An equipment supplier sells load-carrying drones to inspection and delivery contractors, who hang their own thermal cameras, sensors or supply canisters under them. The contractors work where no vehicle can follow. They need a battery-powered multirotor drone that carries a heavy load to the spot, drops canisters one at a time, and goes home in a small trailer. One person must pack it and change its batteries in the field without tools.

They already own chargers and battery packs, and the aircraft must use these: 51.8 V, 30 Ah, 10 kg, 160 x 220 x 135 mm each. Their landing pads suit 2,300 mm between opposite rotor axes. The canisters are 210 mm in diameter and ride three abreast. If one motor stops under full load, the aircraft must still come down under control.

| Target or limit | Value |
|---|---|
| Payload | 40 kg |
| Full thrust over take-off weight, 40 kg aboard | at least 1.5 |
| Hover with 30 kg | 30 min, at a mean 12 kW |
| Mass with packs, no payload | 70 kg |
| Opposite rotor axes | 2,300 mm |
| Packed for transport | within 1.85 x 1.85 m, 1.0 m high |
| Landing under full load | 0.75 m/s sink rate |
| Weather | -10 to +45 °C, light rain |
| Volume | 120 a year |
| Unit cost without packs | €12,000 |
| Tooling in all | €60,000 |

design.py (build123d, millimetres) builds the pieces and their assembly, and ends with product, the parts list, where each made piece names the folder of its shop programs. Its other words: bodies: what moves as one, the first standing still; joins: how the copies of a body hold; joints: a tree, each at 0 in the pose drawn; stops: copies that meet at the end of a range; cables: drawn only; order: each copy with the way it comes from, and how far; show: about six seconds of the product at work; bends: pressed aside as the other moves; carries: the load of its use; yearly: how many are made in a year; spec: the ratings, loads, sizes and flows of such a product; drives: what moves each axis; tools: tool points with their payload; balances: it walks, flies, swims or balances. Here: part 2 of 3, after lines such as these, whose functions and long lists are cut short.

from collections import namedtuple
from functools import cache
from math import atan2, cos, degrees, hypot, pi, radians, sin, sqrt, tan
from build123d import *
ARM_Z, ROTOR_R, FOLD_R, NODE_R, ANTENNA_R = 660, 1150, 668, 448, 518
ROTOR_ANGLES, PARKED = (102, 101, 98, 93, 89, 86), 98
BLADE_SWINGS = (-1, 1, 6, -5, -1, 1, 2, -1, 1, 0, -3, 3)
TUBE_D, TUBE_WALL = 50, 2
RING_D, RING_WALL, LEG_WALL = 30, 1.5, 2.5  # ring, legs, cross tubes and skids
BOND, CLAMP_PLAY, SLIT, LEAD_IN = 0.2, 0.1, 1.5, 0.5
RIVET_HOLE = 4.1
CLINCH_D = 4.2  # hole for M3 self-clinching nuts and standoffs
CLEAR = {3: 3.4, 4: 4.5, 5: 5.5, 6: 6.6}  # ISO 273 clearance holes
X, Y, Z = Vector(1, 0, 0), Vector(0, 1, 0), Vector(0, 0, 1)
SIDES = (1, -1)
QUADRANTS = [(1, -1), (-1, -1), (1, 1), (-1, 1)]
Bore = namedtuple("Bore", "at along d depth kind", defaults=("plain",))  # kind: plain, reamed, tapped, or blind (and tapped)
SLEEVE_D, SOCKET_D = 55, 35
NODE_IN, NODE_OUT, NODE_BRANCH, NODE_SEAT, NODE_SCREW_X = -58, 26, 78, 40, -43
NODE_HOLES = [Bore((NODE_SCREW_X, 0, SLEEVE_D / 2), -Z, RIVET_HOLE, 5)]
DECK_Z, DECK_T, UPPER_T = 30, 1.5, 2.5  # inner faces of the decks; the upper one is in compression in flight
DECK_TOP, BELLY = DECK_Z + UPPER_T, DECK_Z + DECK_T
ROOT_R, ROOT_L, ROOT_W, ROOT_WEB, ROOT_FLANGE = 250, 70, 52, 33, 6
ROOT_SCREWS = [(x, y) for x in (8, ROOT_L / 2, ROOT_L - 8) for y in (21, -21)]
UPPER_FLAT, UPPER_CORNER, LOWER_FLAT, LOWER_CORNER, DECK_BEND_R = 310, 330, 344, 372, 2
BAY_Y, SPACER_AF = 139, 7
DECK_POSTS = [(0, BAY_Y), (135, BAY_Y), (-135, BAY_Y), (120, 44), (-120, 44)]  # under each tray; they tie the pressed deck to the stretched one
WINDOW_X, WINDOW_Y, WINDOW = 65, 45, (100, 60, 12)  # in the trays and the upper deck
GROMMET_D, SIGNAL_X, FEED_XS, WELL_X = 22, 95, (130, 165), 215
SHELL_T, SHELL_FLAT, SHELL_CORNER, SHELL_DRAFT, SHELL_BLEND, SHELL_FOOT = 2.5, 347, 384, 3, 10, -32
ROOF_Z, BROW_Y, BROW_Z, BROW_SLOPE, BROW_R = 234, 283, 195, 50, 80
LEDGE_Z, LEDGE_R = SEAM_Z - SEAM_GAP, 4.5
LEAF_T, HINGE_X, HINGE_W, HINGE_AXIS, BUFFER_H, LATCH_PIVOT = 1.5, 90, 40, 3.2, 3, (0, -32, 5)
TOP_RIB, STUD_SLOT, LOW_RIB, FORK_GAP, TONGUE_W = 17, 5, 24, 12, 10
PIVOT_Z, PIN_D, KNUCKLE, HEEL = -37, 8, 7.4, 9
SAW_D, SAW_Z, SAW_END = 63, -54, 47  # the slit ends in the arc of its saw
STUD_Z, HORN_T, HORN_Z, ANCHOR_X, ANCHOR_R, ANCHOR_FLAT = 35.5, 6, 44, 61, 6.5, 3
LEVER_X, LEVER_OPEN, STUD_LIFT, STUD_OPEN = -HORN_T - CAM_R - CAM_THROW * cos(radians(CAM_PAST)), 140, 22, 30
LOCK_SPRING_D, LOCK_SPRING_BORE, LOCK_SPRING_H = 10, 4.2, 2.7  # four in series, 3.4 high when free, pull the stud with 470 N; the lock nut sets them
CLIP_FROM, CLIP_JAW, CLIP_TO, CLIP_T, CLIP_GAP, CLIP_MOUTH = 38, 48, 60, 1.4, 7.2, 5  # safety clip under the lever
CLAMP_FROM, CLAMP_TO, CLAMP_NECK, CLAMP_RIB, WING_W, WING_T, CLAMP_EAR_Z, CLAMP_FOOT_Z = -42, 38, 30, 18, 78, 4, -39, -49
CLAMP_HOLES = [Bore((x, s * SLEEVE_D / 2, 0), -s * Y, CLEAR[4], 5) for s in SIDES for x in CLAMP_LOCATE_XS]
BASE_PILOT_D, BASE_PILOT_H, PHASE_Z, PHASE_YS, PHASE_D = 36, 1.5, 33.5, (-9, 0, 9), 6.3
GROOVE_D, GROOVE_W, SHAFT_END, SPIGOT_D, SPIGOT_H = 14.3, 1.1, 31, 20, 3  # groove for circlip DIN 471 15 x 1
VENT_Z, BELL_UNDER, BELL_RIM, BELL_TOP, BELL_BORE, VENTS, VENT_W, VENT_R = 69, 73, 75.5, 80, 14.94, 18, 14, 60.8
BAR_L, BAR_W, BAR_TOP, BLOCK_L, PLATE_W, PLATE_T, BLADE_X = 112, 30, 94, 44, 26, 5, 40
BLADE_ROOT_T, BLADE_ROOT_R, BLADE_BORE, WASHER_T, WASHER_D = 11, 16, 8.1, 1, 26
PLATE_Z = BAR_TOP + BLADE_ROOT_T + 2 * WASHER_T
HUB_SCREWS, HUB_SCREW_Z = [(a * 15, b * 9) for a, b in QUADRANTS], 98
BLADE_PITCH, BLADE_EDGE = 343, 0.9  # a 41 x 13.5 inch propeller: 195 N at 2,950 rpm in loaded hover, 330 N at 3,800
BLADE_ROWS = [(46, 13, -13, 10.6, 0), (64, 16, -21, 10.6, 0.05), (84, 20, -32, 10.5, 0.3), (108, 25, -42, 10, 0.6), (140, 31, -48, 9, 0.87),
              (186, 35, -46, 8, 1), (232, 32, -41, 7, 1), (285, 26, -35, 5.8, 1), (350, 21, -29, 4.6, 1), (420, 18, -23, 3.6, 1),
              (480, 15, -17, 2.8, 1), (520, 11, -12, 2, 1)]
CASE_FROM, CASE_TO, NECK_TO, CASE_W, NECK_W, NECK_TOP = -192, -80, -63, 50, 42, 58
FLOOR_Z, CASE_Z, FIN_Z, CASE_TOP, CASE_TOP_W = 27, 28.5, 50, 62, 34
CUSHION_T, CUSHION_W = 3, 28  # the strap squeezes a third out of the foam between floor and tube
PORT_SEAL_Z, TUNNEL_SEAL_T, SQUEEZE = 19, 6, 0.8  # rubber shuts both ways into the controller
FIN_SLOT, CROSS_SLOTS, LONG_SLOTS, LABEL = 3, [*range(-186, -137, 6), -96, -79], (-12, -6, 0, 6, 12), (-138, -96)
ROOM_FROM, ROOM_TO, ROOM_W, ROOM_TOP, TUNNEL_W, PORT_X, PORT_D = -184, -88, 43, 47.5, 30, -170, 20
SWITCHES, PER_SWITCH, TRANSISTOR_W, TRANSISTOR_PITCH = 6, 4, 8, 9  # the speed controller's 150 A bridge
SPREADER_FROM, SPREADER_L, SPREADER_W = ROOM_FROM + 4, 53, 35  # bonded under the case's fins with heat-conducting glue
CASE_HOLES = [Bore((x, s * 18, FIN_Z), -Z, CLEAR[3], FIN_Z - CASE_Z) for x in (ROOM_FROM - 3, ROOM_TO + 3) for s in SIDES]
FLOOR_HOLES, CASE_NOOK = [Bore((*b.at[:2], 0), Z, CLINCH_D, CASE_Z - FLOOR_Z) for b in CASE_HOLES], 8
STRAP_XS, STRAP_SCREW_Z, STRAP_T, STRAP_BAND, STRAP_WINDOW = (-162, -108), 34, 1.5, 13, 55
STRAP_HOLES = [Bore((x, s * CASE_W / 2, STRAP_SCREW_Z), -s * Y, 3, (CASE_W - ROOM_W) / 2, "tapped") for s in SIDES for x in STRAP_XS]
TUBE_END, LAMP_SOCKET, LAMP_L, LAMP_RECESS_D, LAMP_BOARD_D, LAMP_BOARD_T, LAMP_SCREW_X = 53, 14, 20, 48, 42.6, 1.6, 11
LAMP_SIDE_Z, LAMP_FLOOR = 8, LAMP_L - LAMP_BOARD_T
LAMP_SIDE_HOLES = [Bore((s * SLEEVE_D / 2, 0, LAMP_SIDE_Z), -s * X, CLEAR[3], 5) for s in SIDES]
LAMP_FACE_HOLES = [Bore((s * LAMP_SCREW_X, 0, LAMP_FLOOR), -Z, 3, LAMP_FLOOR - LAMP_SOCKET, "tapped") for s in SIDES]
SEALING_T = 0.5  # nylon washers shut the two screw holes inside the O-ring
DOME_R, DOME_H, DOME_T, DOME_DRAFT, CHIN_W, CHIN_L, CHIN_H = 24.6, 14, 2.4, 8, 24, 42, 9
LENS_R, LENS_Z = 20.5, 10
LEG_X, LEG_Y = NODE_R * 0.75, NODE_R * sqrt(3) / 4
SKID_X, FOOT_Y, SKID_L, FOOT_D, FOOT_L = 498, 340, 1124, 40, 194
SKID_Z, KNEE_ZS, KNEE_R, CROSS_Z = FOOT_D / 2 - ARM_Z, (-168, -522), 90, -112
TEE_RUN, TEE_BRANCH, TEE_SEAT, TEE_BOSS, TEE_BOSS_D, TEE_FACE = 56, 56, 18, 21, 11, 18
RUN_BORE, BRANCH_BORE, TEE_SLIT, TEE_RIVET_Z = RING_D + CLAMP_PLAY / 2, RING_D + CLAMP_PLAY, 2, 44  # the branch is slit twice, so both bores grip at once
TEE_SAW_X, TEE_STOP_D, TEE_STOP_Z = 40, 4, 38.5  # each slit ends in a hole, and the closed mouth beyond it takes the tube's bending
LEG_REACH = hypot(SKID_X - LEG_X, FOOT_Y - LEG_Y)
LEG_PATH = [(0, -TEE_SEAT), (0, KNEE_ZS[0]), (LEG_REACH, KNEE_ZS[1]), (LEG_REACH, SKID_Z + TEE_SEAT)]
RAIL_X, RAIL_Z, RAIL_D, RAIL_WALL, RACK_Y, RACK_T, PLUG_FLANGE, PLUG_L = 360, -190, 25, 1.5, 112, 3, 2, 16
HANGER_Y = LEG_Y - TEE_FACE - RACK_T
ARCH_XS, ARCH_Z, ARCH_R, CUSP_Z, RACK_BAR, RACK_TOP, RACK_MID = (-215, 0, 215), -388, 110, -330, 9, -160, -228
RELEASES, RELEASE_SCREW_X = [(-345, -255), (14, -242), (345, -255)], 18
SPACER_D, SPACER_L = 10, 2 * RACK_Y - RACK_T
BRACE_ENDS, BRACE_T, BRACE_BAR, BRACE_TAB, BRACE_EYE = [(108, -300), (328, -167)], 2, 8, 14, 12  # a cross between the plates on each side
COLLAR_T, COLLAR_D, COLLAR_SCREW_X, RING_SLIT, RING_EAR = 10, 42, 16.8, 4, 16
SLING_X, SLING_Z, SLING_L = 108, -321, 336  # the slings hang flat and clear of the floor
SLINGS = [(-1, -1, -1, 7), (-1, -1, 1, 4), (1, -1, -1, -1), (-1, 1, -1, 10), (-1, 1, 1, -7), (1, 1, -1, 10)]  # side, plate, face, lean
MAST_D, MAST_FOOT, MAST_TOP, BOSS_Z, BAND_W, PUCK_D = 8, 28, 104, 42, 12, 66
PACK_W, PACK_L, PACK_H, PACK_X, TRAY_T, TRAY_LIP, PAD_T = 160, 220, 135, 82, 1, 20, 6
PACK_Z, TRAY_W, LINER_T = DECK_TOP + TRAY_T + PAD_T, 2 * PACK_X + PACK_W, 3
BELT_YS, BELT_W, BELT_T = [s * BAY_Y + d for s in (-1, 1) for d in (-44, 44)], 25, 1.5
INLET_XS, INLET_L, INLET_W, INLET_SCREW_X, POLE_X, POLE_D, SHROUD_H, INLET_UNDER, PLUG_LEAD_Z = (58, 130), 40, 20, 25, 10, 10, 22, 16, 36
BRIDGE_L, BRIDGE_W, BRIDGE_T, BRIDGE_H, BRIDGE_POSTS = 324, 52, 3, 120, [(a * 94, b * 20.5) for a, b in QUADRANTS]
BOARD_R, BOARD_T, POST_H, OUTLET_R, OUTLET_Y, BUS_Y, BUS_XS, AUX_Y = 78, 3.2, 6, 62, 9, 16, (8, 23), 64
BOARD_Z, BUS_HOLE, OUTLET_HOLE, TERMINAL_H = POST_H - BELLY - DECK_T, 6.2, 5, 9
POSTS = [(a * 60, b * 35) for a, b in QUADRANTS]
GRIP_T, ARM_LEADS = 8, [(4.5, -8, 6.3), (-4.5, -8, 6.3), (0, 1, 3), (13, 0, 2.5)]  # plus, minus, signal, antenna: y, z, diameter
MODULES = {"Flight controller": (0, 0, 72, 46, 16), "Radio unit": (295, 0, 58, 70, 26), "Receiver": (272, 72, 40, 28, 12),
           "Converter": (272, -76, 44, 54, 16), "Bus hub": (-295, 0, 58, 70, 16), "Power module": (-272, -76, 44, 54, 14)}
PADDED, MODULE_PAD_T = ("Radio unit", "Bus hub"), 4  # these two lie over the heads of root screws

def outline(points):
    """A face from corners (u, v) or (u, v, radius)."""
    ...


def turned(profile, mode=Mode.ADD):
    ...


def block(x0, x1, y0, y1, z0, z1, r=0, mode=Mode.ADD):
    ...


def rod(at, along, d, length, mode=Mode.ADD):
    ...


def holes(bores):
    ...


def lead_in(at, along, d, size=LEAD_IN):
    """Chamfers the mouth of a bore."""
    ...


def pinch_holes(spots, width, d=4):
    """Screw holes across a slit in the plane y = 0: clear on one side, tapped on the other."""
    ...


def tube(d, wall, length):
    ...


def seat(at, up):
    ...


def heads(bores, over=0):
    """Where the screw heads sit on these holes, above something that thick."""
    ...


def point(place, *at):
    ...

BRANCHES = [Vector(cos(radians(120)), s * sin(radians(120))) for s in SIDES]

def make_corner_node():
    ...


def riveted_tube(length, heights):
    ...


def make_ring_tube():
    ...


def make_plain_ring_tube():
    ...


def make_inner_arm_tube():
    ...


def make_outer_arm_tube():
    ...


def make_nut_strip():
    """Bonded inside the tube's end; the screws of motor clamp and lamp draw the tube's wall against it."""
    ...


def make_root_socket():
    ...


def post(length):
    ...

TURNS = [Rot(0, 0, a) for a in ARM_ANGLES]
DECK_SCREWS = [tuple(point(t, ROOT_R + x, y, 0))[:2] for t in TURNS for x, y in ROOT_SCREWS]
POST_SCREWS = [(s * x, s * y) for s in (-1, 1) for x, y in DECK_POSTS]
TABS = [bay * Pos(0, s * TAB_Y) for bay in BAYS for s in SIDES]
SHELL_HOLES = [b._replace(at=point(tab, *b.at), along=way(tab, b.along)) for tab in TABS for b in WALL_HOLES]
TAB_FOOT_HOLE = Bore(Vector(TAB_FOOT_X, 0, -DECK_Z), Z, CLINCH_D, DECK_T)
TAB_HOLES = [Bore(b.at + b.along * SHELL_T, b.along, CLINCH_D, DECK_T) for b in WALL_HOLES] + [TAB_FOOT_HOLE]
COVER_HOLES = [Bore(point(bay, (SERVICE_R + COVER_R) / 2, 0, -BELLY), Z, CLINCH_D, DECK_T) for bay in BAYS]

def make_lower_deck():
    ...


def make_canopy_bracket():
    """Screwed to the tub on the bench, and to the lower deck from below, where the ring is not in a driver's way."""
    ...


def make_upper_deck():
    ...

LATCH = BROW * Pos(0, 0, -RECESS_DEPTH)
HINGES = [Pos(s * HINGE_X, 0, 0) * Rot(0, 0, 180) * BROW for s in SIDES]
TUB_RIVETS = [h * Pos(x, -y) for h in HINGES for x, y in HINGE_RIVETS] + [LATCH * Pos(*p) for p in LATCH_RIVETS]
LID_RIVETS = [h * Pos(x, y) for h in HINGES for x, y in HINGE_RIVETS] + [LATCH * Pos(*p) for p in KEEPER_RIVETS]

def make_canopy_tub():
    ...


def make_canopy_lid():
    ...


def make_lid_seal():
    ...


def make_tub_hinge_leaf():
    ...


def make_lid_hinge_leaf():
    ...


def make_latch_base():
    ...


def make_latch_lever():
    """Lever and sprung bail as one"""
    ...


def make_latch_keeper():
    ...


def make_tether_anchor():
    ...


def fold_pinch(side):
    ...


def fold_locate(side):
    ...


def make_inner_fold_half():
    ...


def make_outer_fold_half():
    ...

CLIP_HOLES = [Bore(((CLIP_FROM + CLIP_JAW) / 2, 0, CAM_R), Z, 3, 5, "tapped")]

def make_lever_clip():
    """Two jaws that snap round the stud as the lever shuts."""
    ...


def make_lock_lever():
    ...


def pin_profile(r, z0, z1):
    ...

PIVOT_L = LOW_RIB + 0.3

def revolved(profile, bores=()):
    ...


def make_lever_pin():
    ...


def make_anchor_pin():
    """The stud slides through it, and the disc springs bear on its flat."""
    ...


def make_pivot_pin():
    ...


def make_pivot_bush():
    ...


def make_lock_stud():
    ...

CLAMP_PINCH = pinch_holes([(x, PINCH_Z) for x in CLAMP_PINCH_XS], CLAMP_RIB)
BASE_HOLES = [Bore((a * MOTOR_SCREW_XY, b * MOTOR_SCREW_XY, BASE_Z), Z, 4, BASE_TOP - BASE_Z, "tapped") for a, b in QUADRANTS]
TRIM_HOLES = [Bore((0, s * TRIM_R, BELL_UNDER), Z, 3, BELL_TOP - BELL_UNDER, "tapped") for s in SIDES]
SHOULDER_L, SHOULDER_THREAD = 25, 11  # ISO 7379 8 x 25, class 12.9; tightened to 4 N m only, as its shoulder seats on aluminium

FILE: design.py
def blade(hand):
    """hand 1 turns anticlockwise from above: its leading edge is toward +y. The origin is the pivot; the bush in its eye is drawn as one with it"""
    with BuildPart() as part:
        for r, lead, trail, thick, share in BLADE_ROWS:
            slope, back, belly = share * BLADE_PITCH / (2 * pi * r), [], []
            for u, full in ((0, 0), (0.04, 0.42), (0.14, 0.84), (0.32, 1), (0.56, 0.82), (0.8, 0.42), (1, 0)):
                y, swell = lead + (trail - lead) * u, full * (thick - BLADE_EDGE)
                back.append((hand * y, y * slope + BLADE_EDGE / 2 + swell * (1 + share) / 2))
                belly.append((hand * y, y * slope - BLADE_EDGE / 2 - swell * (1 - share) / 2))
            with BuildSketch(Plane.YZ.offset(r - BLADE_X)):
                with BuildLine():
                    Spline(*back)
                    Line(back[-1], belly[-1])
                    Spline(*belly[::-1])
                    Line(belly[0], back[0])
                make_face()
        loft()
        Cylinder(BLADE_ROOT_R, BLADE_ROOT_T)
        Hole(BLADE_BORE / 2)
    return part.part


def make_blade_ccw():
    return blade(1)


def make_blade_cw():
    return blade(-1)


CASE_SECTION = [(-CASE_W / 2, CASE_Z), (CASE_W / 2, CASE_Z), (CASE_W / 2, FIN_Z), (CASE_TOP_W / 2, CASE_TOP, 3), (-CASE_TOP_W / 2, CASE_TOP, 3), (-CASE_W / 2, FIN_Z)]
CASE_SIDE = [(CASE_FROM, CASE_W / 2, 3), (CASE_TO - 2, CASE_W / 2), (CASE_TO + 2, NECK_W / 2, 6), (NECK_TO, NECK_W / 2, 2)]
CASE_PLAN = CASE_SIDE + [(p[0], -p[1], *p[2:]) for p in CASE_SIDE[::-1]]


def make_controller_case():
    with BuildPart() as part:
        extrude(Plane.YZ.offset(CASE_FROM) * outline(CASE_SECTION), NECK_TO - CASE_FROM)
        extrude(outline(CASE_PLAN), CASE_TOP, mode=Mode.INTERSECT)
        with BuildSketch(Plane.XY.offset(FIN_Z)):
            with Locations(*[(x, 0) for x in CROSS_SLOTS]):
                Rectangle(FIN_SLOT, CASE_W)
            for x0, x1 in ((CASE_FROM, LABEL[0]), (LABEL[1], CROSS_SLOTS[-1])):
                with Locations(*[((x0 + x1) / 2, y) for y in LONG_SLOTS]):
                    Rectangle(x1 - x0, FIN_SLOT)
            for x, y, _ in (b.at for b in CASE_HOLES):
                SlotCenterPoint((x, 2 * y), (x, y), CASE_NOOK)
        extrude(amount=CASE_TOP - FIN_Z, mode=Mode.SUBTRACT)
        block(ROOM_FROM, ROOM_TO, -ROOM_W / 2, ROOM_W / 2, CASE_Z, ROOM_TOP, 7, Mode.SUBTRACT)
        block(ROOM_TO - 1, NECK_TO, -TUNNEL_W / 2, TUNNEL_W / 2, CASE_Z, ROOM_TOP, mode=Mode.SUBTRACT)
        block(CROSS_SLOTS[-1], NECK_TO, -CASE_W / 2, CASE_W / 2, NECK_TOP, CASE_TOP, mode=Mode.SUBTRACT)
        holes(CASE_HOLES + STRAP_HOLES)
    return part.part


def floor_face():
    with BuildSketch() as plan:
        add(outline(CASE_PLAN))
        with Locations((PORT_X, 0)):
            Circle(PORT_D / 2, mode=Mode.SUBTRACT)
    return plan.face()


def make_controller_floor():
    with BuildPart() as part:
        extrude(floor_face(), CASE_Z - FLOOR_Z)
        holes(FLOOR_HOLES)
    return part.part


def make_tunnel_seal():
    """Oversize rubber round the phase leads; the floor squeezes it into the mouth of the case."""
    with BuildPart() as part:
        block(-TUNNEL_W / 2 - SQUEEZE, TUNNEL_W / 2 + SQUEEZE, CASE_Z - SQUEEZE, ROOM_TOP + SQUEEZE, 0, TUNNEL_SEAL_T)
        holes([Bore((y, PHASE_Z, 0), Z, PHASE_D, TUNNEL_SEAL_T) for y in PHASE_YS])
    return part.part


def make_controller_cushion():
    with BuildPart() as part:
        block(ROOM_FROM - 2, ROOM_TO, -CUSHION_W / 2, CUSHION_W / 2, 0, CUSHION_T, 3)
        holes([Bore((PORT_X, 0, 0), Z, PORT_D, CUSHION_T)])
    return part.part


def strap_leg(foot):
    """One upright of the controller's strap, with two ears, from the height foot."""
    a, b, half, top = *STRAP_XS, STRAP_BAND / 2, STRAP_SCREW_Z + 6
    return [(b + half, foot), (b + half, top, 5), (b - half, top, 5), (b - half, CASE_Z, 3),
            (a + half, CASE_Z, 3), (a + half, top, 5), (a - half, top, 5), (a - half, foot)]


def make_controller_strap():
    r, reach = TUBE_D / 2, TUBE_D * tan(radians(STRAP_WINDOW))
    with BuildPart() as part:
        with BuildSketch(Plane.YZ):
            with Locations((0, r)):
                SlotCenterToCenter(TUBE_D, TUBE_D + 2 * STRAP_T, rotation=90)
                SlotCenterToCenter(TUBE_D, TUBE_D, rotation=90, mode=Mode.SUBTRACT)
        extrude(amount=CASE_FROM)
        extrude(Plane.XZ * outline(strap_leg(-TUBE_D)), TUBE_D, both=True, mode=Mode.INTERSECT)
        extrude(Plane.YZ.offset(STRAP_XS[0] + STRAP_BAND / 2) * outline([(0, 0), (-reach, -TUBE_D), (reach, -TUBE_D)]),
                STRAP_XS[1] - STRAP_XS[0] - STRAP_BAND, mode=Mode.SUBTRACT)
        holes([Bore((x, TUBE_D, STRAP_SCREW_Z), -Y, CLEAR[3], 2 * TUBE_D) for x in STRAP_XS])
    return part.part


LAMP_BORE_R, LAMP_PORT_D = (TUBE_D + BOND) / 2, 14


def make_lamp_housing():
    r, port = SLEEVE_D / 2, LAMP_PORT_D / 2
    return revolved([(LAMP_BORE_R + LEAD_IN, 0), (r, 0), (r, LAMP_L - 1.5), (r - 1.5, LAMP_L), (LAMP_RECESS_D / 2, LAMP_L), (LAMP_RECESS_D / 2, LAMP_FLOOR),
                     (port, LAMP_FLOOR), (port, LAMP_SOCKET), (LAMP_BORE_R, LAMP_SOCKET), (LAMP_BORE_R, LEAD_IN)], LAMP_SIDE_HOLES + LAMP_FACE_HOLES)


def make_lamp_board():
    with BuildPart() as part:
        rod((0, 0, 0), Z, LAMP_BOARD_D, LAMP_BOARD_T)
        holes([Bore((s * LAMP_SCREW_X, 0, 0), Z, 3.2, LAMP_BOARD_T) for s in SIDES])
    return part.part


def dome_body(inset=0):
    """The lamp dome's outside, or with inset its room: a stepped lens with two screw wells, and a chin below."""
    def lens(r, h, blend):
        lean, step = tan(radians(DOME_DRAFT)), LENS_Z - inset
        return [(0, 0), (r, 0), (r - step * lean, step, 1.2), (LENS_R - inset, step, 0.6), (LENS_R - inset - (h - step) * lean, h, blend), (0, h)]
    with BuildPart() as part:
        with BuildSketch():
            with Locations((0, -CHIN_L / 2)):
                RectangleRounded(CHIN_W - 2 * inset, CHIN_L - 2 * inset, 7 - inset)
        extrude(amount=CHIN_H - inset, taper=DOME_DRAFT)
        if inset:
            turned([(0, 0), (DOME_R - 0.4, 0), (DOME_R, DOME_H), (0, DOME_H)], Mode.SUBTRACT)
        turned(lens(DOME_R - inset, DOME_H - inset, 3 - inset))
        with BuildSketch(Plane.XY.offset(DOME_T - inset)):
            with GridLocations(2 * LAMP_SCREW_X, 0, 2, 1):
                Circle(3.7 + 0.6 * inset)
        extrude(amount=DOME_H, taper=-1.5, mode=Mode.SUBTRACT)
    return part.part


DOME_HOLES = [Bore((s * LAMP_SCREW_X, 0, 0), Z, CLEAR[3], DOME_T) for s in SIDES]


def make_lamp_dome():
    with BuildPart() as part:
        add(dome_body())
        add(dome_body(DOME_T), mode=Mode.SUBTRACT)
        holes(DOME_HOLES)
    return part.part


# ---- Landing gear and rack
TEE_HOLES = pinch_holes([(s * TEE_BOSS, TEE_BOSS) for s in SIDES], 2 * TEE_FACE)
TEE_CORES = [[Bore((-TEE_RUN / 2, 0, 0), X, RUN_BORE, TEE_RUN)],
             [Bore((0, 0, 0), Z, RING_D - 5, TEE_BRANCH), Bore((0, 0, TEE_SEAT), Z, BRANCH_BORE, TEE_BRANCH - TEE_SEAT)]]
TEE_RIVET_HOLES = [Bore((0, SOCKET_D / 2, z), -Y, RIVET_HOLE, 6) for z in (0, TEE_RIVET_Z)]  # a rivet places and clocks each tube
TEE_STOP_HOLES = [Bore((SOCKET_D / 2, 0, TEE_STOP_Z), -X, TEE_STOP_D, SOCKET_D)]


def tee_body():
    with BuildPart() as part:
        rod((-TEE_RUN / 2, 0, 0), X, SOCKET_D, TEE_RUN)
        rod((0, 0, 0), Z, SOCKET_D - 0.6, TEE_BRANCH)
        with BuildSketch(Plane.XZ):
            with Locations((0, TEE_BOSS - TEE_BOSS_D / 2)):
                RectangleRounded(2 * TEE_BOSS + TEE_BOSS_D - 2, 2 * TEE_BOSS_D - 2, 4)
        extrude(amount=5, both=True)
        for s in SIDES:
            rod((s * TEE_BOSS, -TEE_FACE, TEE_BOSS), Y, TEE_BOSS_D, 2 * TEE_FACE)
    return part.part


def make_tee_clamp():
    with BuildPart() as part:
        add(tee_body())
        with BuildSketch(Plane.XZ):
            with Locations(*[(s * TEE_SAW_X, TEE_SEAT) for s in SIDES]):
                Circle(SAW_D / 2)
        extrude(amount=TEE_SLIT / 2, both=True, mode=Mode.SUBTRACT)
        holes(sum(TEE_CORES, TEE_HOLES + TEE_RIVET_HOLES + TEE_STOP_HOLES))
        for *_, b in TEE_CORES:
            lead_in(Vector(b.at) + b.along * b.depth, -b.along, b.d)
    return part.part


def leg_holes(hand):
    """For the rivets of the ring's, the cross tube's and the skid's tee."""
    splay = atan2(FOOT_Y - LEG_Y, SKID_X - LEG_X)
    rivets = [((0, 0, -TEE_RIVET_Z), atan2(LEG_Y, LEG_X)), ((0, 0, CROSS_Z), -pi / 2), ((LEG_REACH, 0, SKID_Z + TEE_RIVET_Z), 0)]
    return [Bore(Vector(at) + out * RING_D / 2, -out, RIVET_HOLE, 2 * LEG_WALL) for at, angle in rivets for out in [Vector(cos(angle - splay), hand * sin(angle - splay))]]


def make_leg():
    with BuildPart() as part:
        with BuildLine(Plane.XZ):
            FilletPolyline(*LEG_PATH, radius=KNEE_R)
        with BuildSketch(Plane.XY.offset(LEG_PATH[0][1])):
            Circle(RING_D / 2)
            Circle(RING_D / 2 - LEG_WALL, mode=Mode.SUBTRACT)
        sweep()
        holes(leg_holes(1))
    return part.part


def make_mirrored_leg():
    with BuildPart() as part:
        mirror(make_leg(), Plane.XZ)
    return part.part


CROSS_L, RAIL_L = 2 * (LEG_X - TEE_SEAT - LEAD_IN), 2 * (HANGER_Y - PLUG_FLANGE)


def make_skid():
    return riveted_tube(SKID_L, [SKID_L / 2 + s * FOOT_Y for s in SIDES])


def make_skid_sleeve():
    return tube(FOOT_D, (FOOT_D - RING_D) / 2, FOOT_L)


def make_cross_tube():
    return riveted_tube(CROSS_L, [CROSS_L / 2 + s * (LEG_X - TEE_RIVET_Z) for s in SIDES])


def make_rack_tube():
    return tube(RAIL_D, RAIL_WALL, RAIL_L)


def make_antenna_mast():
    return tube(MAST_D, 1, MAST_TOP - MAST_FOOT)


PLUG_R = (RAIL_D - BOND) / 2 - RAIL_WALL
PLUG_PROFILE = [(0, 0), (RAIL_D / 2, 0), (RAIL_D / 2, PLUG_FLANGE), (PLUG_R, PLUG_FLANGE), *pin_profile(PLUG_R, 0, PLUG_L)[3:]]
PLUG_HOLES = [Bore((0, 0, PLUG_L), -Z, 6, PLUG_L, "tapped")]


def make_rack_plug():
    return revolved(PLUG_PROFILE, PLUG_HOLES)


def make_rack_hanger():
    """Its origin is the rack tube's axis."""
    x, z = LEG_X - TEE_BOSS - RAIL_X, CROSS_Z - RAIL_Z
    with BuildPart() as part:
        extrude(outline([(x - 9, z + 30, 8), (x + 12, z + 30, 8), (14, 8, 12), (14, -14, 12), (-10, -14, 12), (x - 9, z - 28, 8)]), RACK_T)
        holes([Bore((0, 0, 0), Z, CLEAR[6], RACK_T)] + [Bore((x, z + s * TEE_BOSS, 0), Z, CLEAR[4], RACK_T) for s in SIDES])
        rod((x + TEE_BOSS + 2, z, 0), Z, 14, RACK_T, Mode.SUBTRACT)  # clears the tee's rivet
    return part.part


def make_rack_plate():
    crown, end = ARCH_Z + ARCH_R + RACK_BAR / 2, ARCH_XS[2] + 92
    bars = [((0, RACK_TOP), (end, RACK_TOP)), ((0, RACK_MID), (RELEASES[2][0], RACK_MID)), ((0, crown + 1.5), (end + 10, crown + 1.5)),
            ((SLING_X, RACK_TOP), (SLING_X, SLING_Z)), ((end, RACK_TOP), (end, CUSP_Z + 12)), ((245, RACK_MID), (245, crown)),
            ((end, RACK_TOP), (RAIL_X, RAIL_Z + 12)), ((end, RACK_MID), (RAIL_X, RAIL_Z - 6)), ((0, RACK_MID), (70, RACK_TOP)),
            *[((ARCH_XS[2], RACK_MID), (ARCH_XS[2] + dx, RACK_TOP)) for dx in (-70, 70)], ((ARCH_XS[2], RACK_MID), (ARCH_XS[2], crown))]
    with BuildPart() as part:
        with BuildSketch():
            with Locations(*[(x, ARCH_Z) for x in ARCH_XS]):
                Circle(ARCH_R + RACK_BAR)
            for s in SIDES:
                for (x0, z0), (x1, z1) in bars:
                    SlotCenterPoint((s * (x0 + x1) / 2, (z0 + z1) / 2), (s * x1, z1), RACK_BAR)
            with Locations(*[(s * SLING_X, SLING_Z) for s in SIDES]):
                Rectangle(40, 20)
                Circle(CLEAR[4] / 2, mode=Mode.SUBTRACT)
            with Locations(*[(s * SLING_X, RACK_MID) for s in SIDES]):
                Circle(CLEAR[4] / 2, mode=Mode.SUBTRACT)
            with Locations(*[(s * x, z) for s in SIDES for x, z in BRACE_ENDS]):
                Circle(BRACE_TAB / 2 + 1)
                Circle(RIVET_HOLE / 2, mode=Mode.SUBTRACT)
            with Locations(*RELEASES):
                RectangleRounded(62, 56, 5)
                with GridLocations(2 * RELEASE_SCREW_X, 0, 2, 1):
                    Circle(CLEAR[3] / 2, mode=Mode.SUBTRACT)
            with Locations(*[(s * RAIL_X, RAIL_Z) for s in SIDES]):
                Circle(COLLAR_D / 2 + 2)
                Circle(RAIL_D / 2 + BOND, mode=Mode.SUBTRACT)
                with GridLocations(2 * COLLAR_SCREW_X, 0, 2, 1):
                    Circle(CLEAR[3] / 2, mode=Mode.SUBTRACT)
            with Locations(*[(x, ARCH_Z) for x in ARCH_XS]):
                Circle(ARCH_R, mode=Mode.SUBTRACT)
            with Locations((0, CUSP_Z)):
                Rectangle(3 * RAIL_X, RAIL_X, align=(Align.CENTER, Align.MAX), mode=Mode.SUBTRACT)
        extrude(amount=RACK_T)
    return part.part


BRACE_L = (Vector(BRACE_ENDS[1]) - Vector(BRACE_ENDS[0])).length


def brace_face(reach):
    """The cross in the flat, with four tabs that reach so far from its middle line."""
    knee = SPACER_L / 2 - BRACE_TAB
    with BuildSketch() as plan:
        for s in SIDES:
            SlotCenterPoint((0, 0), (BRACE_L / 2, s * knee), BRACE_BAR)
        for a, b in QUADRANTS:
            x, y = a * BRACE_L / 2, b * (knee - BRACE_BAR)
            add(outline([(x - BRACE_TAB / 2, y, 4), (x + BRACE_TAB / 2, y, 4), (x + BRACE_TAB / 2, b * reach), (x - BRACE_TAB / 2, b * reach)]))
    return plan.face()


def make_rack_brace():
    """It keeps the two plates from swaying fore and aft together."""
    y, top = SPACER_L / 2, BRACE_EYE + BRACE_TAB / 2
    half = [(y, 0, DECK_BEND_R + BRACE_T), (y, top), (y - BRACE_T, top), (y - BRACE_T, BRACE_T, DECK_BEND_R)]
    with BuildPart() as part:
        extrude(Plane.YZ * outline(half + [(-p[0], *p[1:]) for p in half[::-1]]), BRACE_L, both=True)
        extrude(brace_face(y + 1), top, dir=Z, mode=Mode.INTERSECT)
        holes([Bore((s * BRACE_L / 2, y, BRACE_EYE), -Y, RIVET_HOLE, SPACER_L) for s in SIDES])
    return part.part


SPACER_HOLES = [Bore((0, 0, z), s * Z, 4, 9, "blind") for s, z in zip(SIDES, (0, SPACER_L))]


def make_rack_spacer():
    with BuildPart() as part:
        rod((0, 0, 0), Z, SPACER_D, SPACER_L)
        holes(SPACER_HOLES)
    return part.part


def make_cable_tie():
    """Round the rack's top bar and a release's lead."""
    with BuildPart() as part:
        for grow, mode in ((1, Mode.ADD), (0, Mode.SUBTRACT)):
            block(-RACK_T / 2 - grow, RACK_T / 2 + grow, -RACK_BAR / 2 - grow, RACK_BAR / 2 + 2 + grow, -1.25, 1.25, grow, mode)
    return part.part


def ring_pinch(outer):
    return pinch_holes([(0, -outer / 2 - 3.5)], RING_EAR, 3)


def slit_ring(bore, outer, width, boss=0):
    """A clamp ring about x with its ears below, and a boss above if it carries a mast."""
    with BuildPart() as part:
        with BuildSketch(Plane.YZ) as ring:
            Circle(outer / 2)
            RectangleRounded(RING_EAR, outer / 2 + 9, 1.5, align=(Align.CENTER, Align.MAX))
            if boss:
                RectangleRounded(RING_EAR, boss, 3, align=(Align.CENTER, Align.MIN))
            fillet(ring.vertices().filter_by(lambda v: abs(abs(v.X) - RING_EAR / 2) + abs(hypot(v.X, v.Y) - outer / 2) < 0.01), 1.7)
            Circle((bore + CLAMP_PLAY) / 2, mode=Mode.SUBTRACT)
            Rectangle(RING_SLIT, outer, align=(Align.CENTER, Align.MAX), mode=Mode.SUBTRACT)
        extrude(amount=width / 2, both=True)
        holes(ring_pinch(outer))
    return part.part


COLLAR_HOLES = [Bore((COLLAR_T / 2, s * COLLAR_SCREW_X, 0), -X, 3, COLLAR_T, "tapped") for s in SIDES]
MAST_HOLES = [Bore((0, 0, BOSS_Z), -Z, MAST_D + 0.1, BOSS_Z - TUBE_D / 2 + 1)]


def make_rack_collar():
    with BuildPart() as part:
        add(slit_ring(RAIL_D, COLLAR_D, COLLAR_T))
        holes(COLLAR_HOLES)
    return part.part


def make_antenna_clamp():
    with BuildPart() as part:
        add(slit_ring(TUBE_D, SLEEVE_D + 1, BAND_W, BOSS_Z))
        holes(MAST_HOLES)
    return part.part


RELEASE_PIN, RELEASE_STROKE = (15, -26, 14), 14


def make_release_case():
    x, y, z = RELEASE_PIN
    with BuildPart() as part:
        block(-27, 27, -18, 22, 0, 26, 4)
        block(x - 28, x + 11, y - 5, -17, z - 6, z + 6, 2)
        block(x - 5, x + 5, y - 7, -18, 0, 26, mode=Mode.SUBTRACT)
        holes([Bore((x - 12 - RELEASE_STROKE, y, z), X, 4.1, 20 + RELEASE_STROKE), *RELEASE_HOLES])
    return part.part


RELEASE_HOLES = [Bore((s * RELEASE_SCREW_X, 0, 0), Z, 3, 7, "blind") for s in SIDES]


def make_load_strap():
    """Webbing that runs from its eyelet through the buckle and back to a slider; let out to 530 it goes round a canister of 210."""
    end = 28 - SLING_L
    with BuildPart() as part:
        with BuildSketch() as band:
            with BuildLine():
                ThreePointArc((-8, 0), (-18, end / 2), (-8, end))
                Line((-8, end), (8, end))
                ThreePointArc((8, end), (-2, end / 2), (8, 0))
                ThreePointArc((8, 0), (0, 8), (-8, 0))
            make_face()
            Circle(CLEAR[4] / 2, mode=Mode.SUBTRACT)
        extrude(amount=BELT_T)
        with BuildSketch(Plane.XY.offset(3 + BELT_T)):
            add(band.sketch)
            Rectangle(60, 56, mode=Mode.SUBTRACT)
        extrude(amount=BELT_T)
        block(-22, -1, -40, -26, -1, 4 + 2 * BELT_T, 2)
        block(-8, 8, end - 8, end + 1, 0, 3 + 2 * BELT_T)
        block(-8, 8, end - 6.3, end - 1.7, BELT_T, 3 + BELT_T, mode=Mode.SUBTRACT)
    return part.part


def make_buckle():
    with BuildPart() as part:
        block(-12, 12, 0, 26, 0, 2.5, 5)
        block(-8.8, 8.8, 4, 21.7, 0, 2.5, 0.6, Mode.SUBTRACT)
    return part.part


def make_satellite_puck():
    r = PUCK_D / 2
    return revolved([(0, 0), (MAST_D / 2 + 0.05, 0), (MAST_D / 2 + 0.05, -14), (6.5, -14), (7, 0), (r - 4, 1, 4), (r, 8, 4), (r - 6, 14, 8), (0, 15)])


def make_whip_antenna():
    return revolved([(0, -14), (MAST_D / 2, -14), (MAST_D / 2, 0), (6, 0), (6, 22), (5, 26), (3.5, 122, 2), (0, 122)])

# ---- Supply and avionics
def make_battery_tray():
    y, r = PACK_L / 2 + LINER_T, DECK_BEND_R
    half = [(y + TRAY_T, 0, r + TRAY_T), (y + TRAY_T, TRAY_LIP), (y, TRAY_LIP), (y, TRAY_T, r)]
    with BuildPart() as part:
        extrude(Plane.YZ * outline(half + [(-p[0], *p[1:]) for p in half[::-1]]), TRAY_W / 2, both=True)
        extrude(tray_openings(CLEAR[4]), TRAY_T, mode=Mode.SUBTRACT)
    return part.part


def tray_openings(screw_d):
    with BuildSketch() as plan:
        with Locations(*[(x, y - BAY_Y) for x, y in DECK_POSTS]):
            Circle(screw_d / 2)
        with Locations(*[(x, y - BAY_Y) for x, y in DECK_SCREWS if abs(x) < TRAY_W / 2 + 6 and 0 < y < BAY_Y + PACK_L / 2]):
            Circle(6)
        with GridLocations(2 * WINDOW_X, 2 * WINDOW_Y, 2, 2):
            RectangleRounded(*WINDOW)
    return plan.sketch


def make_battery_pad():
    with BuildPart() as part:
        block(-TRAY_W / 2, TRAY_W / 2, 2 - PACK_L / 2, PACK_L / 2 - 2, 0, PAD_T, 4)
        extrude(tray_openings(10), PAD_T, mode=Mode.SUBTRACT)
    return part.part


def make_lip_liner():
    with BuildPart() as part:
        block(-TRAY_W / 2, TRAY_W / 2, TRAY_T + DECK_BEND_R, TRAY_LIP, 0, LINER_T, 2)
    return part.part


def make_battery():
    with BuildPart() as part:
        block(-PACK_W / 2, PACK_W / 2, -PACK_L / 2, PACK_L / 2, 0, PACK_H)
        fillet(part.edges(), 6)
        loop = [(-55, PACK_H), (-35, PACK_H + 16, 12), (35, PACK_H + 16, 12), (55, PACK_H), (52, PACK_H), (34, PACK_H + 14, 10), (-34, PACK_H + 14, 10), (-52, PACK_H)]
        extrude(Plane.XZ * outline(loop), BELT_W / 2, both=True)
    return part.part


def make_battery_strap():
    height = PACK_Z + PACK_H - DECK_Z
    with BuildPart() as part:
        for grow, mode in ((BELT_T, Mode.ADD), (0, Mode.SUBTRACT)):
            x = TRAY_W / 2 + grow
            loop = [(-x, -grow, 1 + grow), (x, -grow, 1 + grow), (x, height + grow, 6 + grow), (-x, height + grow, 6 + grow)]
            extrude(Plane.XZ * outline(loop), BELT_W / 2, both=True, mode=mode)
        block(-20, 20, -16, 16, height + BELT_T, height + 10, 3)
    return part.part


INLET_SPOTS = [a * INLET_XS[b > 0] for a, b in QUADRANTS]
INLET_HOLES = [Bore((x + s * INLET_SCREW_X, 0, BRIDGE_T), -Z, CLINCH_D, BRIDGE_T) for x in INLET_SPOTS for s in SIDES]


def bridge_face():
    with BuildSketch() as plan:
        RectangleRounded(BRIDGE_L, BRIDGE_W, 12)
        with Locations(*[(x, 0) for x in INLET_SPOTS]):
            RectangleRounded(INLET_L + 0.6, INLET_W + 0.6, 3, mode=Mode.SUBTRACT)
        with Locations(*BRIDGE_POSTS):
            Circle(CLEAR[4] / 2, mode=Mode.SUBTRACT)
    return plan.face()


def make_socket_bridge():
    with BuildPart() as part:
        extrude(bridge_face(), BRIDGE_T)
        holes(INLET_HOLES)
    return part.part


def plug_nose(wall, mode=Mode.ADD):
    """Round at one end, so that it goes in one way only."""
    x, y = INLET_L / 2 - wall, INLET_W / 2 - wall
    extrude(Plane.XY.offset(4) * outline([(-x, -y, 1), (x, -y, 7), (x, y, 7), (-x, y, 1)]), SHROUD_H - 4, mode=mode)


def make_battery_socket():
    """The aircraft's side has the pins, deep in a shroud; the signal pins between them are left out"""
    with BuildPart() as part:
        block(-INLET_L / 2, INLET_L / 2, -INLET_W / 2, INLET_W / 2, -INLET_UNDER, SHROUD_H, 3)
        block(-INLET_SCREW_X - 4, INLET_SCREW_X + 4, -INLET_W / 2 - 2, INLET_W / 2 + 2, 0, 3, 3)
        plug_nose(2, Mode.SUBTRACT)
        for s in SIDES:
            rod((s * POLE_X, 0, 0), Z, POLE_D, SHROUD_H - 2)
        holes([Bore((s * INLET_SCREW_X, 0, 0), Z, CLEAR[3], 3) for s in SIDES])
    return part.part


def make_battery_plug():
    """The pack's side is always live, so its contacts are sunk."""
    with BuildPart() as part:
        block(-INLET_L / 2, INLET_L / 2, -INLET_W / 2, INLET_W / 2, SHROUD_H, PLUG_LEAD_Z + 10, 3)
        plug_nose(2.2)
        holes([Bore((s * POLE_X, 0, 0), Z, POLE_D, SHROUD_H - 1) for s in SIDES])
    return part.part


BUS_HOLES = [Bore((a * x, b * BUS_Y, BOARD_T), -Z, BUS_HOLE, BOARD_T) for x in BUS_XS for a, b in QUADRANTS]
OUTLET_HOLES = [Bore(point(turn, OUTLET_R, s * OUTLET_Y, BOARD_T), -Z, OUTLET_HOLE, BOARD_T) for turn in TURNS for s in SIDES]


def terminal(hole):
    """A bullet socket in the board and the lead's plug in it, drawn as one"""
    r = hole / 2 - 0.05
    return revolved([(0, -BOARD_T), (r, -BOARD_T), (r, 0), (r + 2, 0), (r + 2, TERMINAL_H), (0, TERMINAL_H)])


def make_distribution_board():
    with BuildPart() as part:
        rod((0, 0, 0), Z, 2 * BOARD_R, BOARD_T)
        holes([Bore((x, y, 0), Z, 3.2, BOARD_T) for x, y in POSTS])
        holes(BUS_HOLES + OUTLET_HOLES)
    return part.part


def make_cable_clamp():
    """An oversize rubber disc: the leads go in through its slits, and the arm tube squeezes it onto them."""
    with BuildPart() as part:
        with BuildSketch():
            Circle(TUBE_D / 2 - TUBE_WALL + 0.5)
            for y, z, d in ARM_LEADS:
                with Locations((y, z)):
                    Circle(d / 2, mode=Mode.SUBTRACT)
                    Rectangle(TUBE_D, 1, rotation=degrees(atan2(z, y)), align=(Align.MIN, Align.CENTER), mode=Mode.SUBTRACT)
        extrude(amount=GRIP_T)
    return part.part


def make_module(name):
    """A cased unit with a row of sockets on each end; the radio has a fan."""
    _, _, length, width, height = MODULES[name]
    with BuildPart() as part:
        block(3 - length / 2, length / 2 - 3, -width / 2, width / 2, 0, height, 4)
        chamfer(part.edges().group_by(Axis.Z)[-1], 1)
        block(-length / 2, length / 2, 5 - width / 2, width / 2 - 5, 3, 11)
        if name == "Radio unit":
            with BuildSketch(Plane.XY.offset(height)):
                Circle(20)
                Circle(8, mode=Mode.SUBTRACT)
                with PolarLocations(14, 7):
                    Rectangle(18, 2, rotation=25, mode=Mode.SUBTRACT)
            extrude(amount=-8, mode=Mode.SUBTRACT)
    return part.part


def make_module_pad():
    centre, _, length, width, _ = MODULES[PADDED[0]]
    with BuildPart() as part:
        block(3 - length / 2, length / 2 - 3, -width / 2, width / 2, 0, MODULE_PAD_T, 4)
        holes([Bore((ROOT_R + x - centre, y, 0), Z, 11, MODULE_PAD_T) for x, y in ROOT_SCREWS[2:]])
    return part.part


DRIVER_Z = CASE_Z + 1
PHASE_POLES = [Bore((ROOM_TO + 4, y, PHASE_Z), -X, 6, 11) for y in PHASE_YS]
PORT_LEADS = [(0, 4.5, 6.3), (0, -4.5, 6.3), (-6, 0, 3), (6, 0, 3)]  # plus, minus, signal, lamp: x, y, diameter


def make_port_seal():
    """It grips the driver's leads and shuts the port in floor and tube, so no lead touches the carbon's edge."""
    r = PORT_D / 2
    return revolved([(0, PORT_SEAL_Z), (r - 1, PORT_SEAL_Z), (r + SQUEEZE, PORT_SEAL_Z + 1.5), (r + SQUEEZE, DRIVER_Z), (0, DRIVER_Z)],
                    [Bore((x, y, PORT_SEAL_Z), Z, d, DRIVER_Z - PORT_SEAL_Z) for x, y, d in PORT_LEADS])


def make_phase_plug():
    pole = PHASE_POLES[0]
    return revolved([*pin_profile(pole.d / 2, -pole.depth, 0)[:3], (pole.d / 2, 0), (4, 0), (4, 13), (0, 13)])


def make_speed_controller():
    with BuildPart() as part:
        block(ROOM_FROM + 2, ROOM_TO - 2, -19, 19, DRIVER_Z, DRIVER_Z + 2, 5)
        with BuildSketch(Plane.XY.offset(DRIVER_Z + 2)):  # top-cooled transistors under a heat spreader
            with Locations((SPREADER_FROM + SPREADER_L / 2, 0)), GridLocations(TRANSISTOR_PITCH, TRANSISTOR_PITCH, SWITCHES, PER_SWITCH):
                Rectangle(TRANSISTOR_W, TRANSISTOR_W)
        extrude(amount=3)
        block(SPREADER_FROM, SPREADER_FROM + SPREADER_L, -SPREADER_W / 2, SPREADER_W / 2, DRIVER_Z + 5, ROOM_TOP)
        for s in SIDES:
            rod((ROOM_TO - 38, s * 8.5, DRIVER_Z + 9.5), X, 16, 30)
        block(ROOM_TO - 8, ROOM_TO + 4, 1 - TUNNEL_W / 2, TUNNEL_W / 2 - 1, DRIVER_Z, PHASE_Z + 4.5)
        holes(PHASE_POLES)
    return part.part


def grommet(sheet):
    r = GROMMET_D / 2
    return revolved([(r - 3, -3), (r - 0.5, -3), (r + 0.9, -0.8), (r + 0.9, 0), (r, 0), (r, sheet), (r + 3, sheet), (r + 3, sheet + 2), (r - 3, sheet + 2)])


# ---- Standard parts
def socket_screw(profile, key):
    top = max(p[1] for p in profile)
    with BuildPart() as part:
        turned(profile)
        with BuildSketch(Plane.XY.offset(top)):
            RegularPolygon(key / 2, 6, major_radius=False)
        extrude(amount=-0.55 * top, mode=Mode.SUBTRACT)
    return part.part


def shank(d, length):
    return [(0, -length), (0.38 * d, -length), (d / 2, 0.12 * d - length), (d / 2, 0)]


@cache
def cap_screw(d, length):
    r = {3: 2.75, 4: 3.5}[d]
    return socket_screw(shank(d, length) + [(r, 0), (r, 0.9 * d), (0.9 * r, d), (0, d)], {3: 2.5, 4: 3}[d])


@cache
def button_screw(d, length):
    r, h = {3: 2.85, 4: 3.8, 5: 4.75, 6: 5.25}[d], 0.55 * d
    return socket_screw(shank(d, length) + [(r, 0), (r, 0.15 * h), (0.9 * r, 0.4 * h), (0.46 * r, h), (0, h)], {3: 2, 4: 2.5, 5: 3, 6: 4}[d])


def make_shoulder_screw():
    r, end = PIN_D / 2 - 0.02, -SHOULDER_L - SHOULDER_THREAD
    return socket_screw([(0, end), (3, end), (3, -SHOULDER_L), (r, -SHOULDER_L), (r, 0), (6.5, 0), (6.5, 4.8), (5.8, 5.5), (0, 5.5)], 4)


def make_lock_nut():
    with BuildPart() as part:
        with BuildSketch():
            RegularPolygon(3.5, 6, major_radius=False)
        extrude(amount=3.2)
        rod((0, 0, 0), Z, 6.2, 5)
        holes([Bore((0, 0, 0), Z, 4, 5)])
    return part.part


def make_clinch_nut():
    return revolved([(1.5, -0.9), (CLINCH_D / 2, -0.9), (CLINCH_D / 2, 0), (3.15, 0), (3.15, 1.5), (1.5, 1.5)])


@cache
def rivet(d, grip):
    """A blind rivet as set, drawn solid with two round heads"""
    head = [(0, 0.6 * d), (0.53 * d, 0.43 * d), (0.87 * d, 0), (d / 2, 0)]
    return revolved(head + [(r, -grip - z) for r, z in head[::-1]])


def make_circlip():
    """DIN 471 15 x 1 without its lugs"""
    with BuildPart() as part:
        add(tube(19, (19 - GROOVE_D) / 2, 1))
        block(0, 10, -1, 1, 0, 1, mode=Mode.SUBTRACT)
    return part.part


def make_o_ring():
    with BuildPart() as part:
        Torus(LAMP_RECESS_D / 2 - 1, 1)
    return part.part


# ---- Places
def each(outer, inner):
    return [a * b for a in outer for b in inner]


def copies(piece, places):
    return [place * piece for place in places]


BODY = Pos(0, 0, ARM_Z)
DECK = BODY * Pos(0, 0, DECK_TOP)
ALONG, UPRIGHT = Location(Plane.YZ), Location(Plane.XZ)
ARMS = each([BODY], TURNS)
NODES, FOLDS, PODS = (each(ARMS, [Pos(r, 0, 0)]) for r in (NODE_R, FOLD_R, ROTOR_R))
LEVERS = each(FOLDS, [Pos(LEVER_X, 0, STUD_Z)])
ROTORS = [pod * Rot(0, 0, angle) for pod, angle in zip(PODS, ROTOR_ANGLES)]
PIVOTS = each(ROTORS, [Rot(0, 0, a) * Pos(BLADE_X, 0, 0) for a in (0, 180)])
BLADES = [p * Pos(0, 0, (BAR_TOP + PLATE_Z) / 2) * Rot(0, 0, swing) for p, swing in zip(PIVOTS, BLADE_SWINGS)]
LAMPS = each(PODS, [Pos(TUBE_END - LAMP_SOCKET, 0, 0) * ALONG])
MAST_ARMS, WHIP_ARMS = (1, 2), (4, 5)
LEG_RINGS, PLAIN_RINGS = (5, 3, 0, 2), (1, 4)  # the ring tube that each leg hangs from, and the other two
RINGS = each(NODES, [Location(Plane(BRANCHES[0] * (NODE_SEAT + LEAD_IN), BRANCHES[0].cross(Z), BRANCHES[0]))])
MASTS = [ARMS[k] * Pos(ANTENNA_R, 0, 0) for k in MAST_ARMS]
WHIPS = [ARMS[k] * Pos(ANTENNA_R, 0, 0) * Rot(180, 0, 0) for k in WHIP_ARMS]
LEGS = [BODY * Pos(a * LEG_X, b * LEG_Y) * Rot(0, 0, degrees(atan2(b * (FOOT_Y - LEG_Y), a * (SKID_X - LEG_X)))) for a, b in QUADRANTS]
RING_TEES = [BODY * Location(Plane((a * LEG_X, b * LEG_Y, 0), (-b * LEG_Y, a * LEG_X, 0), -Z)) for a, b in QUADRANTS]
CROSS_TEES = [BODY * Location(Plane((a * LEG_X, b * LEG_Y, CROSS_Z), -a * b * Z, -a * X)) for a, b in QUADRANTS]
SKID_TEES = [BODY * Location(Plane((a * SKID_X, b * FOOT_Y, SKID_Z), -a * Y, Z)) for a, b in QUADRANTS]
TEES = RING_TEES + CROSS_TEES + SKID_TEES
TEE_SCREWS = [tee * s for k, tee in enumerate(TEES) for s in heads(TEE_HOLES[::2], RACK_T if k // 4 == 1 else 0)]
RUN_RIVET, BRANCH_RIVET = ([s] for s in heads(TEE_RIVET_HOLES))
FEET = [BODY * seat((a * SKID_X, b * (SKID_L / 2 + 2), SKID_Z), -b * Y) for a, b in QUADRANTS]
RAIL_ENDS = [BODY * seat((a * RAIL_X, b * HANGER_Y, RAIL_Z), -b * Y) for a, b in QUADRANTS]
HANGERS = [BODY * Location(Plane((a * RAIL_X, b * (HANGER_Y + RACK_T / 2) + a * RACK_T / 2, RAIL_Z), a * X, -a * Y)) for a, b in QUADRANTS]
RACKS = [BODY * Pos(0, RACK_T / 2 + b * RACK_Y, 0) * UPRIGHT for b in (-1, 1)]
RACK_FACES = [RACKS[0], BODY * Rot(0, 0, 180) * BODY.inverse() * RACKS[0]]
COLLARS = each(RACK_FACES, [Location(Plane((s * RAIL_X, RAIL_Z, -COLLAR_T / 2), Z, Y)) for s in SIDES])
BRACE_LOW, BRACE_HIGH = (Vector(x, 0, z) for x, z in BRACE_ENDS)
BRACE = Location(Plane((BRACE_LOW + BRACE_HIGH) / 2, BRACE_HIGH - BRACE_LOW, Y.cross(BRACE_HIGH - BRACE_LOW))) * Pos(0, 0, -BRACE_EYE)
SPACERS = [BODY * Pos(s * SLING_X, SPACER_L / 2, RACK_MID) * UPRIGHT for s in SIDES]
# both middle releases face forward, so that their slings pull the buckles off the bolts' ends
RELEASE_SEATS = [(RACKS if k == 1 else RACK_FACES)[n] * Pos(x, z, RACK_T) for n in (0, 1) for k, (x, z) in enumerate(RELEASES)]
SLING_EYES = [BODY * Pos(a * SLING_X, b * RACK_Y + face * RACK_T / 2, SLING_Z) * Rot(0, -lean, 0) * Rot(0, 0, 90 + 90 * face) * UPRIGHT for a, b, face, lean in SLINGS]
SLING_BOLTS = [BODY * seat((a * SLING_X, b * RACK_Y - RACK_T / 2 - BELT_T, SLING_Z), -Y) for a, b in QUADRANTS]
SLING_NUTS = [BODY * seat((a * SLING_X, b * RACK_Y + RACK_T / 2 + BELT_T * (a < 0), SLING_Z), Y) for a, b in QUADRANTS]
TRAYS = [DECK * Rot(0, 0, a) * Pos(0, BAY_Y) for a in (180, 0)]
BRIDGE = DECK * Pos(0, 0, BRIDGE_H)
INLETS = [BRIDGE * Pos(x, 0, BRIDGE_T) for x in INLET_SPOTS]
TAB_NUTS = each([BODY], each(TABS, [seat(b.at + b.along * DECK_T, b.along) for b in TAB_HOLES]))
STUDS = each(FOLDS, [Pos(0, 0, STUD_Z) * ALONG])
COVER, BOARD = BODY * Pos(0, 0, -BELLY - DECK_T), BODY * Pos(0, 0, BOARD_Z)
TETHER_ENDS = [BODY * Pos(125, 0, ROOF_Z - SHELL_T - 0.1) * Rot(180, 0, 0), DECK * Pos(185, 104)]
TIES = [BODY * Pos(x, b * RACK_Y, RACK_TOP) * ALONG for b in (-1, 1) for x in (250 * b, -45, -250 * b)]
UNITS = {name: DECK * Pos(*size[:2], MODULE_PAD_T * (name in PADDED)) for name, size in MODULES.items()}
# Each kind of screw or rivet: head, diameter, length, and where its copies sit.
# All screws go in with medium thread lock, except those through canopy and lamp domes, which have a nylon patch
SCREWS = {
    "Node rivet": (rivet, 4, 5, each(NODES, heads(NODE_HOLES))),
    "Lower deck screw, thread lock": (button_screw, 5, 8, [BODY * seat((x, y, -BELLY), -Z) for x, y in DECK_SCREWS]),
    "Upper deck screw, thread lock": (button_screw, 5, 10, [DECK * Pos(x, y) for x, y in DECK_SCREWS]),
    "Post screw, thread lock": (button_screw, 4, 8, [BODY * seat((x, y, -BELLY), -Z) for x, y in POST_SCREWS]),
    "Tray screw, thread lock": (button_screw, 4, 10, [DECK * Pos(x, y, TRAY_T) for x, y in POST_SCREWS]),
    "Bridge screw": (button_screw, 4, 10, [DECK * seat((x, y, z), up) for z, up in ((-UPPER_T, -Z), (BRIDGE_H + BRIDGE_T, Z)) for x, y in BRIDGE_POSTS]),
    "Bracket screw": (button_screw, 3, 6, each([BODY], each(TABS, heads([TAB_FOOT_HOLE], DECK_T)))),
    "Canopy screw": (button_screw, 3, 6, each([BODY], heads(SHELL_HOLES))),
    "Board screw": (button_screw, 3, 8, [BODY * Pos(x, y, BOARD_Z + BOARD_T) for x, y in POSTS]),
    "Cover screw": (button_screw, 3, 6, each([BODY], heads(COVER_HOLES, DECK_T))),
    "Socket screw": (button_screw, 3, 8, each([BRIDGE], heads(INLET_HOLES, 3))),
    "Inner pinch screw": (cap_screw, 4, 20, each(FOLDS, heads(fold_pinch(-1)[::2]))),
    "Outer pinch screw": (cap_screw, 4, 20, each(FOLDS, heads(fold_pinch(1)[::2]))),
    "Inner fold rivet": (rivet, 4, 5, each(FOLDS, heads(fold_locate(-1)))),
    "Outer fold rivet": (rivet, 4, 5, each(FOLDS, heads(fold_locate(1)))),
    "Pivot screw": (button_screw, 5, 10, each(FOLDS, [seat((0, LOW_RIB / 2 - PIVOT_L, PIVOT_Z), -Y)])),
    "Clip screw": (button_screw, 3, 6, each(LEVERS, heads(CLIP_HOLES, CLIP_T))),
    "Pod pinch screw": (cap_screw, 4, 16, each(PODS, heads(CLAMP_PINCH[::2]))),
    "Pod locating screw": (button_screw, 4, 10, each(PODS, heads(CLAMP_HOLES))),
    "Motor screw": (cap_screw, 4, 10, each(PODS, heads(BASE_HOLES, WING_T))),
    "Hub screw": (cap_screw, 4, 25, each(ROTORS, [Pos(x, y, HUB_SCREW_Z) for x, y in HUB_SCREWS])),
    "Balance screw": (button_screw, 3, 6, each(ROTORS, [Pos(*b.at[:2], BELL_TOP) for b in TRIM_HOLES])),
    "Floor screw": (cap_screw, 3, 25, each(PODS, heads(CASE_HOLES))),
    "Strap screw": (button_screw, 3, 6, each(PODS, heads(STRAP_HOLES, STRAP_T))),
    "Lamp screw": (button_screw, 3, 8, each(LAMPS, heads(LAMP_SIDE_HOLES))),
    "Dome screw": (button_screw, 3, 8, each(LAMPS, heads(LAMP_FACE_HOLES, LAMP_BOARD_T + DOME_T + SEALING_T))),
    "Antenna screw": (cap_screw, 3, 16, each(MASTS + WHIPS, heads(ring_pinch(SLEEVE_D + 1)[:1]))),
    "Tee screw": (cap_screw, 4, 30, TEE_SCREWS),
    "Tee rivet": (rivet, 4, 5, each(RING_TEES, RUN_RIVET) + each(CROSS_TEES, BRANCH_RIVET) + each(SKID_TEES, RUN_RIVET)),
    "Leg rivet": (rivet, 4, 6, each(RING_TEES, BRANCH_RIVET) + each(CROSS_TEES, RUN_RIVET) + each(SKID_TEES, BRANCH_RIVET)),
    "Brace rivet": (rivet, 4, 5, each(RACK_FACES, [Pos(s * x, z, RACK_T) for s in SIDES for x, z in BRACE_ENDS])),
    "Rack screw": (button_screw, 6, 16, each(RAIL_ENDS, [seat((0, 0, -RACK_T), -Z)])),
    "Collar pinch screw": (cap_screw, 3, 16, each(COLLARS, heads(ring_pinch(COLLAR_D)[:1]))),
    "Collar screw": (button_screw, 3, 8, each(COLLARS, heads(COLLAR_HOLES, RACK_T))),
    "Spacer screw": (button_screw, 4, 10, each(SPACERS, heads(SPACER_HOLES, RACK_T))),
    "Release screw": (button_screw, 3, 8, each(RELEASE_SEATS, heads(RELEASE_HOLES, RACK_T))),
    "Sling screw": (cap_screw, 4, 12, SLING_BOLTS),
}


def screws(name):
    head, d, length, places = SCREWS[name]
    return copies(head(d, length), places)


if __name__ == "__main__":
    assembly = Compound(children=[
        BODY * make_lower_deck(),  # Lower deck-1
        BODY * Pos(0, 0, DECK_Z) * make_upper_deck(),  # Upper deck-1
        *copies(post(2 * DECK_Z), [BODY * Pos(x, y, -DECK_Z) for x, y in POST_SCREWS]),  # Deck post
        *copies(make_canopy_bracket(), each([BODY], TABS)),  # Canopy bracket
        *copies(make_root_socket(), each(ARMS, [Pos(ROOT_R, 0, 0)])),  # Root socket
        *copies(make_corner_node(), NODES),  # Corner node
        *copies(make_ring_tube(), [RINGS[k] for k in LEG_RINGS]),  # Ring tube
        *copies(make_plain_ring_tube(), [RINGS[k] for k in PLAIN_RINGS]),  # Plain ring tube
        *copies(make_inner_arm_tube(), [a * Pos(ROOT_R, 0, 0) * Rot(180 * (k in MAST_ARMS), 0, 0) for k, a in enumerate(ARMS)]),  # Inner arm tube
        *copies(make_outer_arm_tube(), PODS),  # Outer arm tube
        BODY * make_canopy_tub(),  # Canopy tub-1
        BODY * make_canopy_lid(),  # Canopy lid-1
        BODY * Pos(0, 0, LEDGE_Z) * make_lid_seal(),  # Lid seal-1
        *copies(make_tub_hinge_leaf(), each([BODY], HINGES)),  # Tub hinge leaf
        *copies(make_lid_hinge_leaf(), each([BODY], HINGES)),  # Lid hinge leaf
        *copies(revolved(pin_profile(5, -BUFFER_H, 0)), [BODY * h * seat((0, -11, LEAF_T), -Z) for h in HINGES]),  # Lid buffer
        BODY * LATCH * make_latch_base(),  # Latch base-1
        BODY * LATCH * make_latch_lever(),  # Latch lever-1
        BODY * LATCH * make_latch_keeper(),  # Latch keeper-1
        *copies(make_tether_anchor(), TETHER_ENDS),  # Tether anchor
        *copies(rivet(3, LEAF_T + SHELL_T), [BODY * r * Pos(0, 0, LEAF_T) for r in TUB_RIVETS]),  # Tub rivet
        *copies(rivet(3, LEAF_T + SHELL_T), [BODY * r * Pos(0, 0, LEAF_T) for r in LID_RIVETS]),  # Lid rivet
        *copies(make_inner_fold_half(), FOLDS),  # Inner fold half
        *copies(make_outer_fold_half(), FOLDS),  # Outer fold half
        *copies(make_pivot_pin(), each(FOLDS, [seat((0, LOW_RIB / 2, PIVOT_Z), -Y)])),  # Pivot pin
        *copies(make_pivot_bush(), each(FOLDS, [seat((0, s * TONGUE_W / 2, PIVOT_Z), -s * Y) for s in SIDES])),  # Pivot bush
        *copies(make_anchor_pin(), each(FOLDS, [Pos(ANCHOR_X, 0, STUD_Z) * UPRIGHT])),  # Anchor pin
        *copies(make_lever_pin(), each(LEVERS, [UPRIGHT])),  # Lever pin
        *copies(make_lock_stud(), STUDS),  # Lock stud
        *copies(tube(LOCK_SPRING_D, (LOCK_SPRING_D - LOCK_SPRING_BORE) / 2, LOCK_SPRING_H), each(STUDS, [Pos(0, 0, ANCHOR_X + ANCHOR_FLAT)])),  # Lock spring washer
        *copies(make_lock_nut(), each(STUDS, [Pos(0, 0, ANCHOR_X + ANCHOR_FLAT + LOCK_SPRING_H)])),  # Stud nut
        *copies(make_lock_lever(), LEVERS),  # Lock lever
        *copies(make_lever_clip(), LEVERS),  # Lever clip
        *copies(make_nut_strip(), each(PODS, [Rot(a, 0, 0) for a in (0, 180)])),  # Nut strip
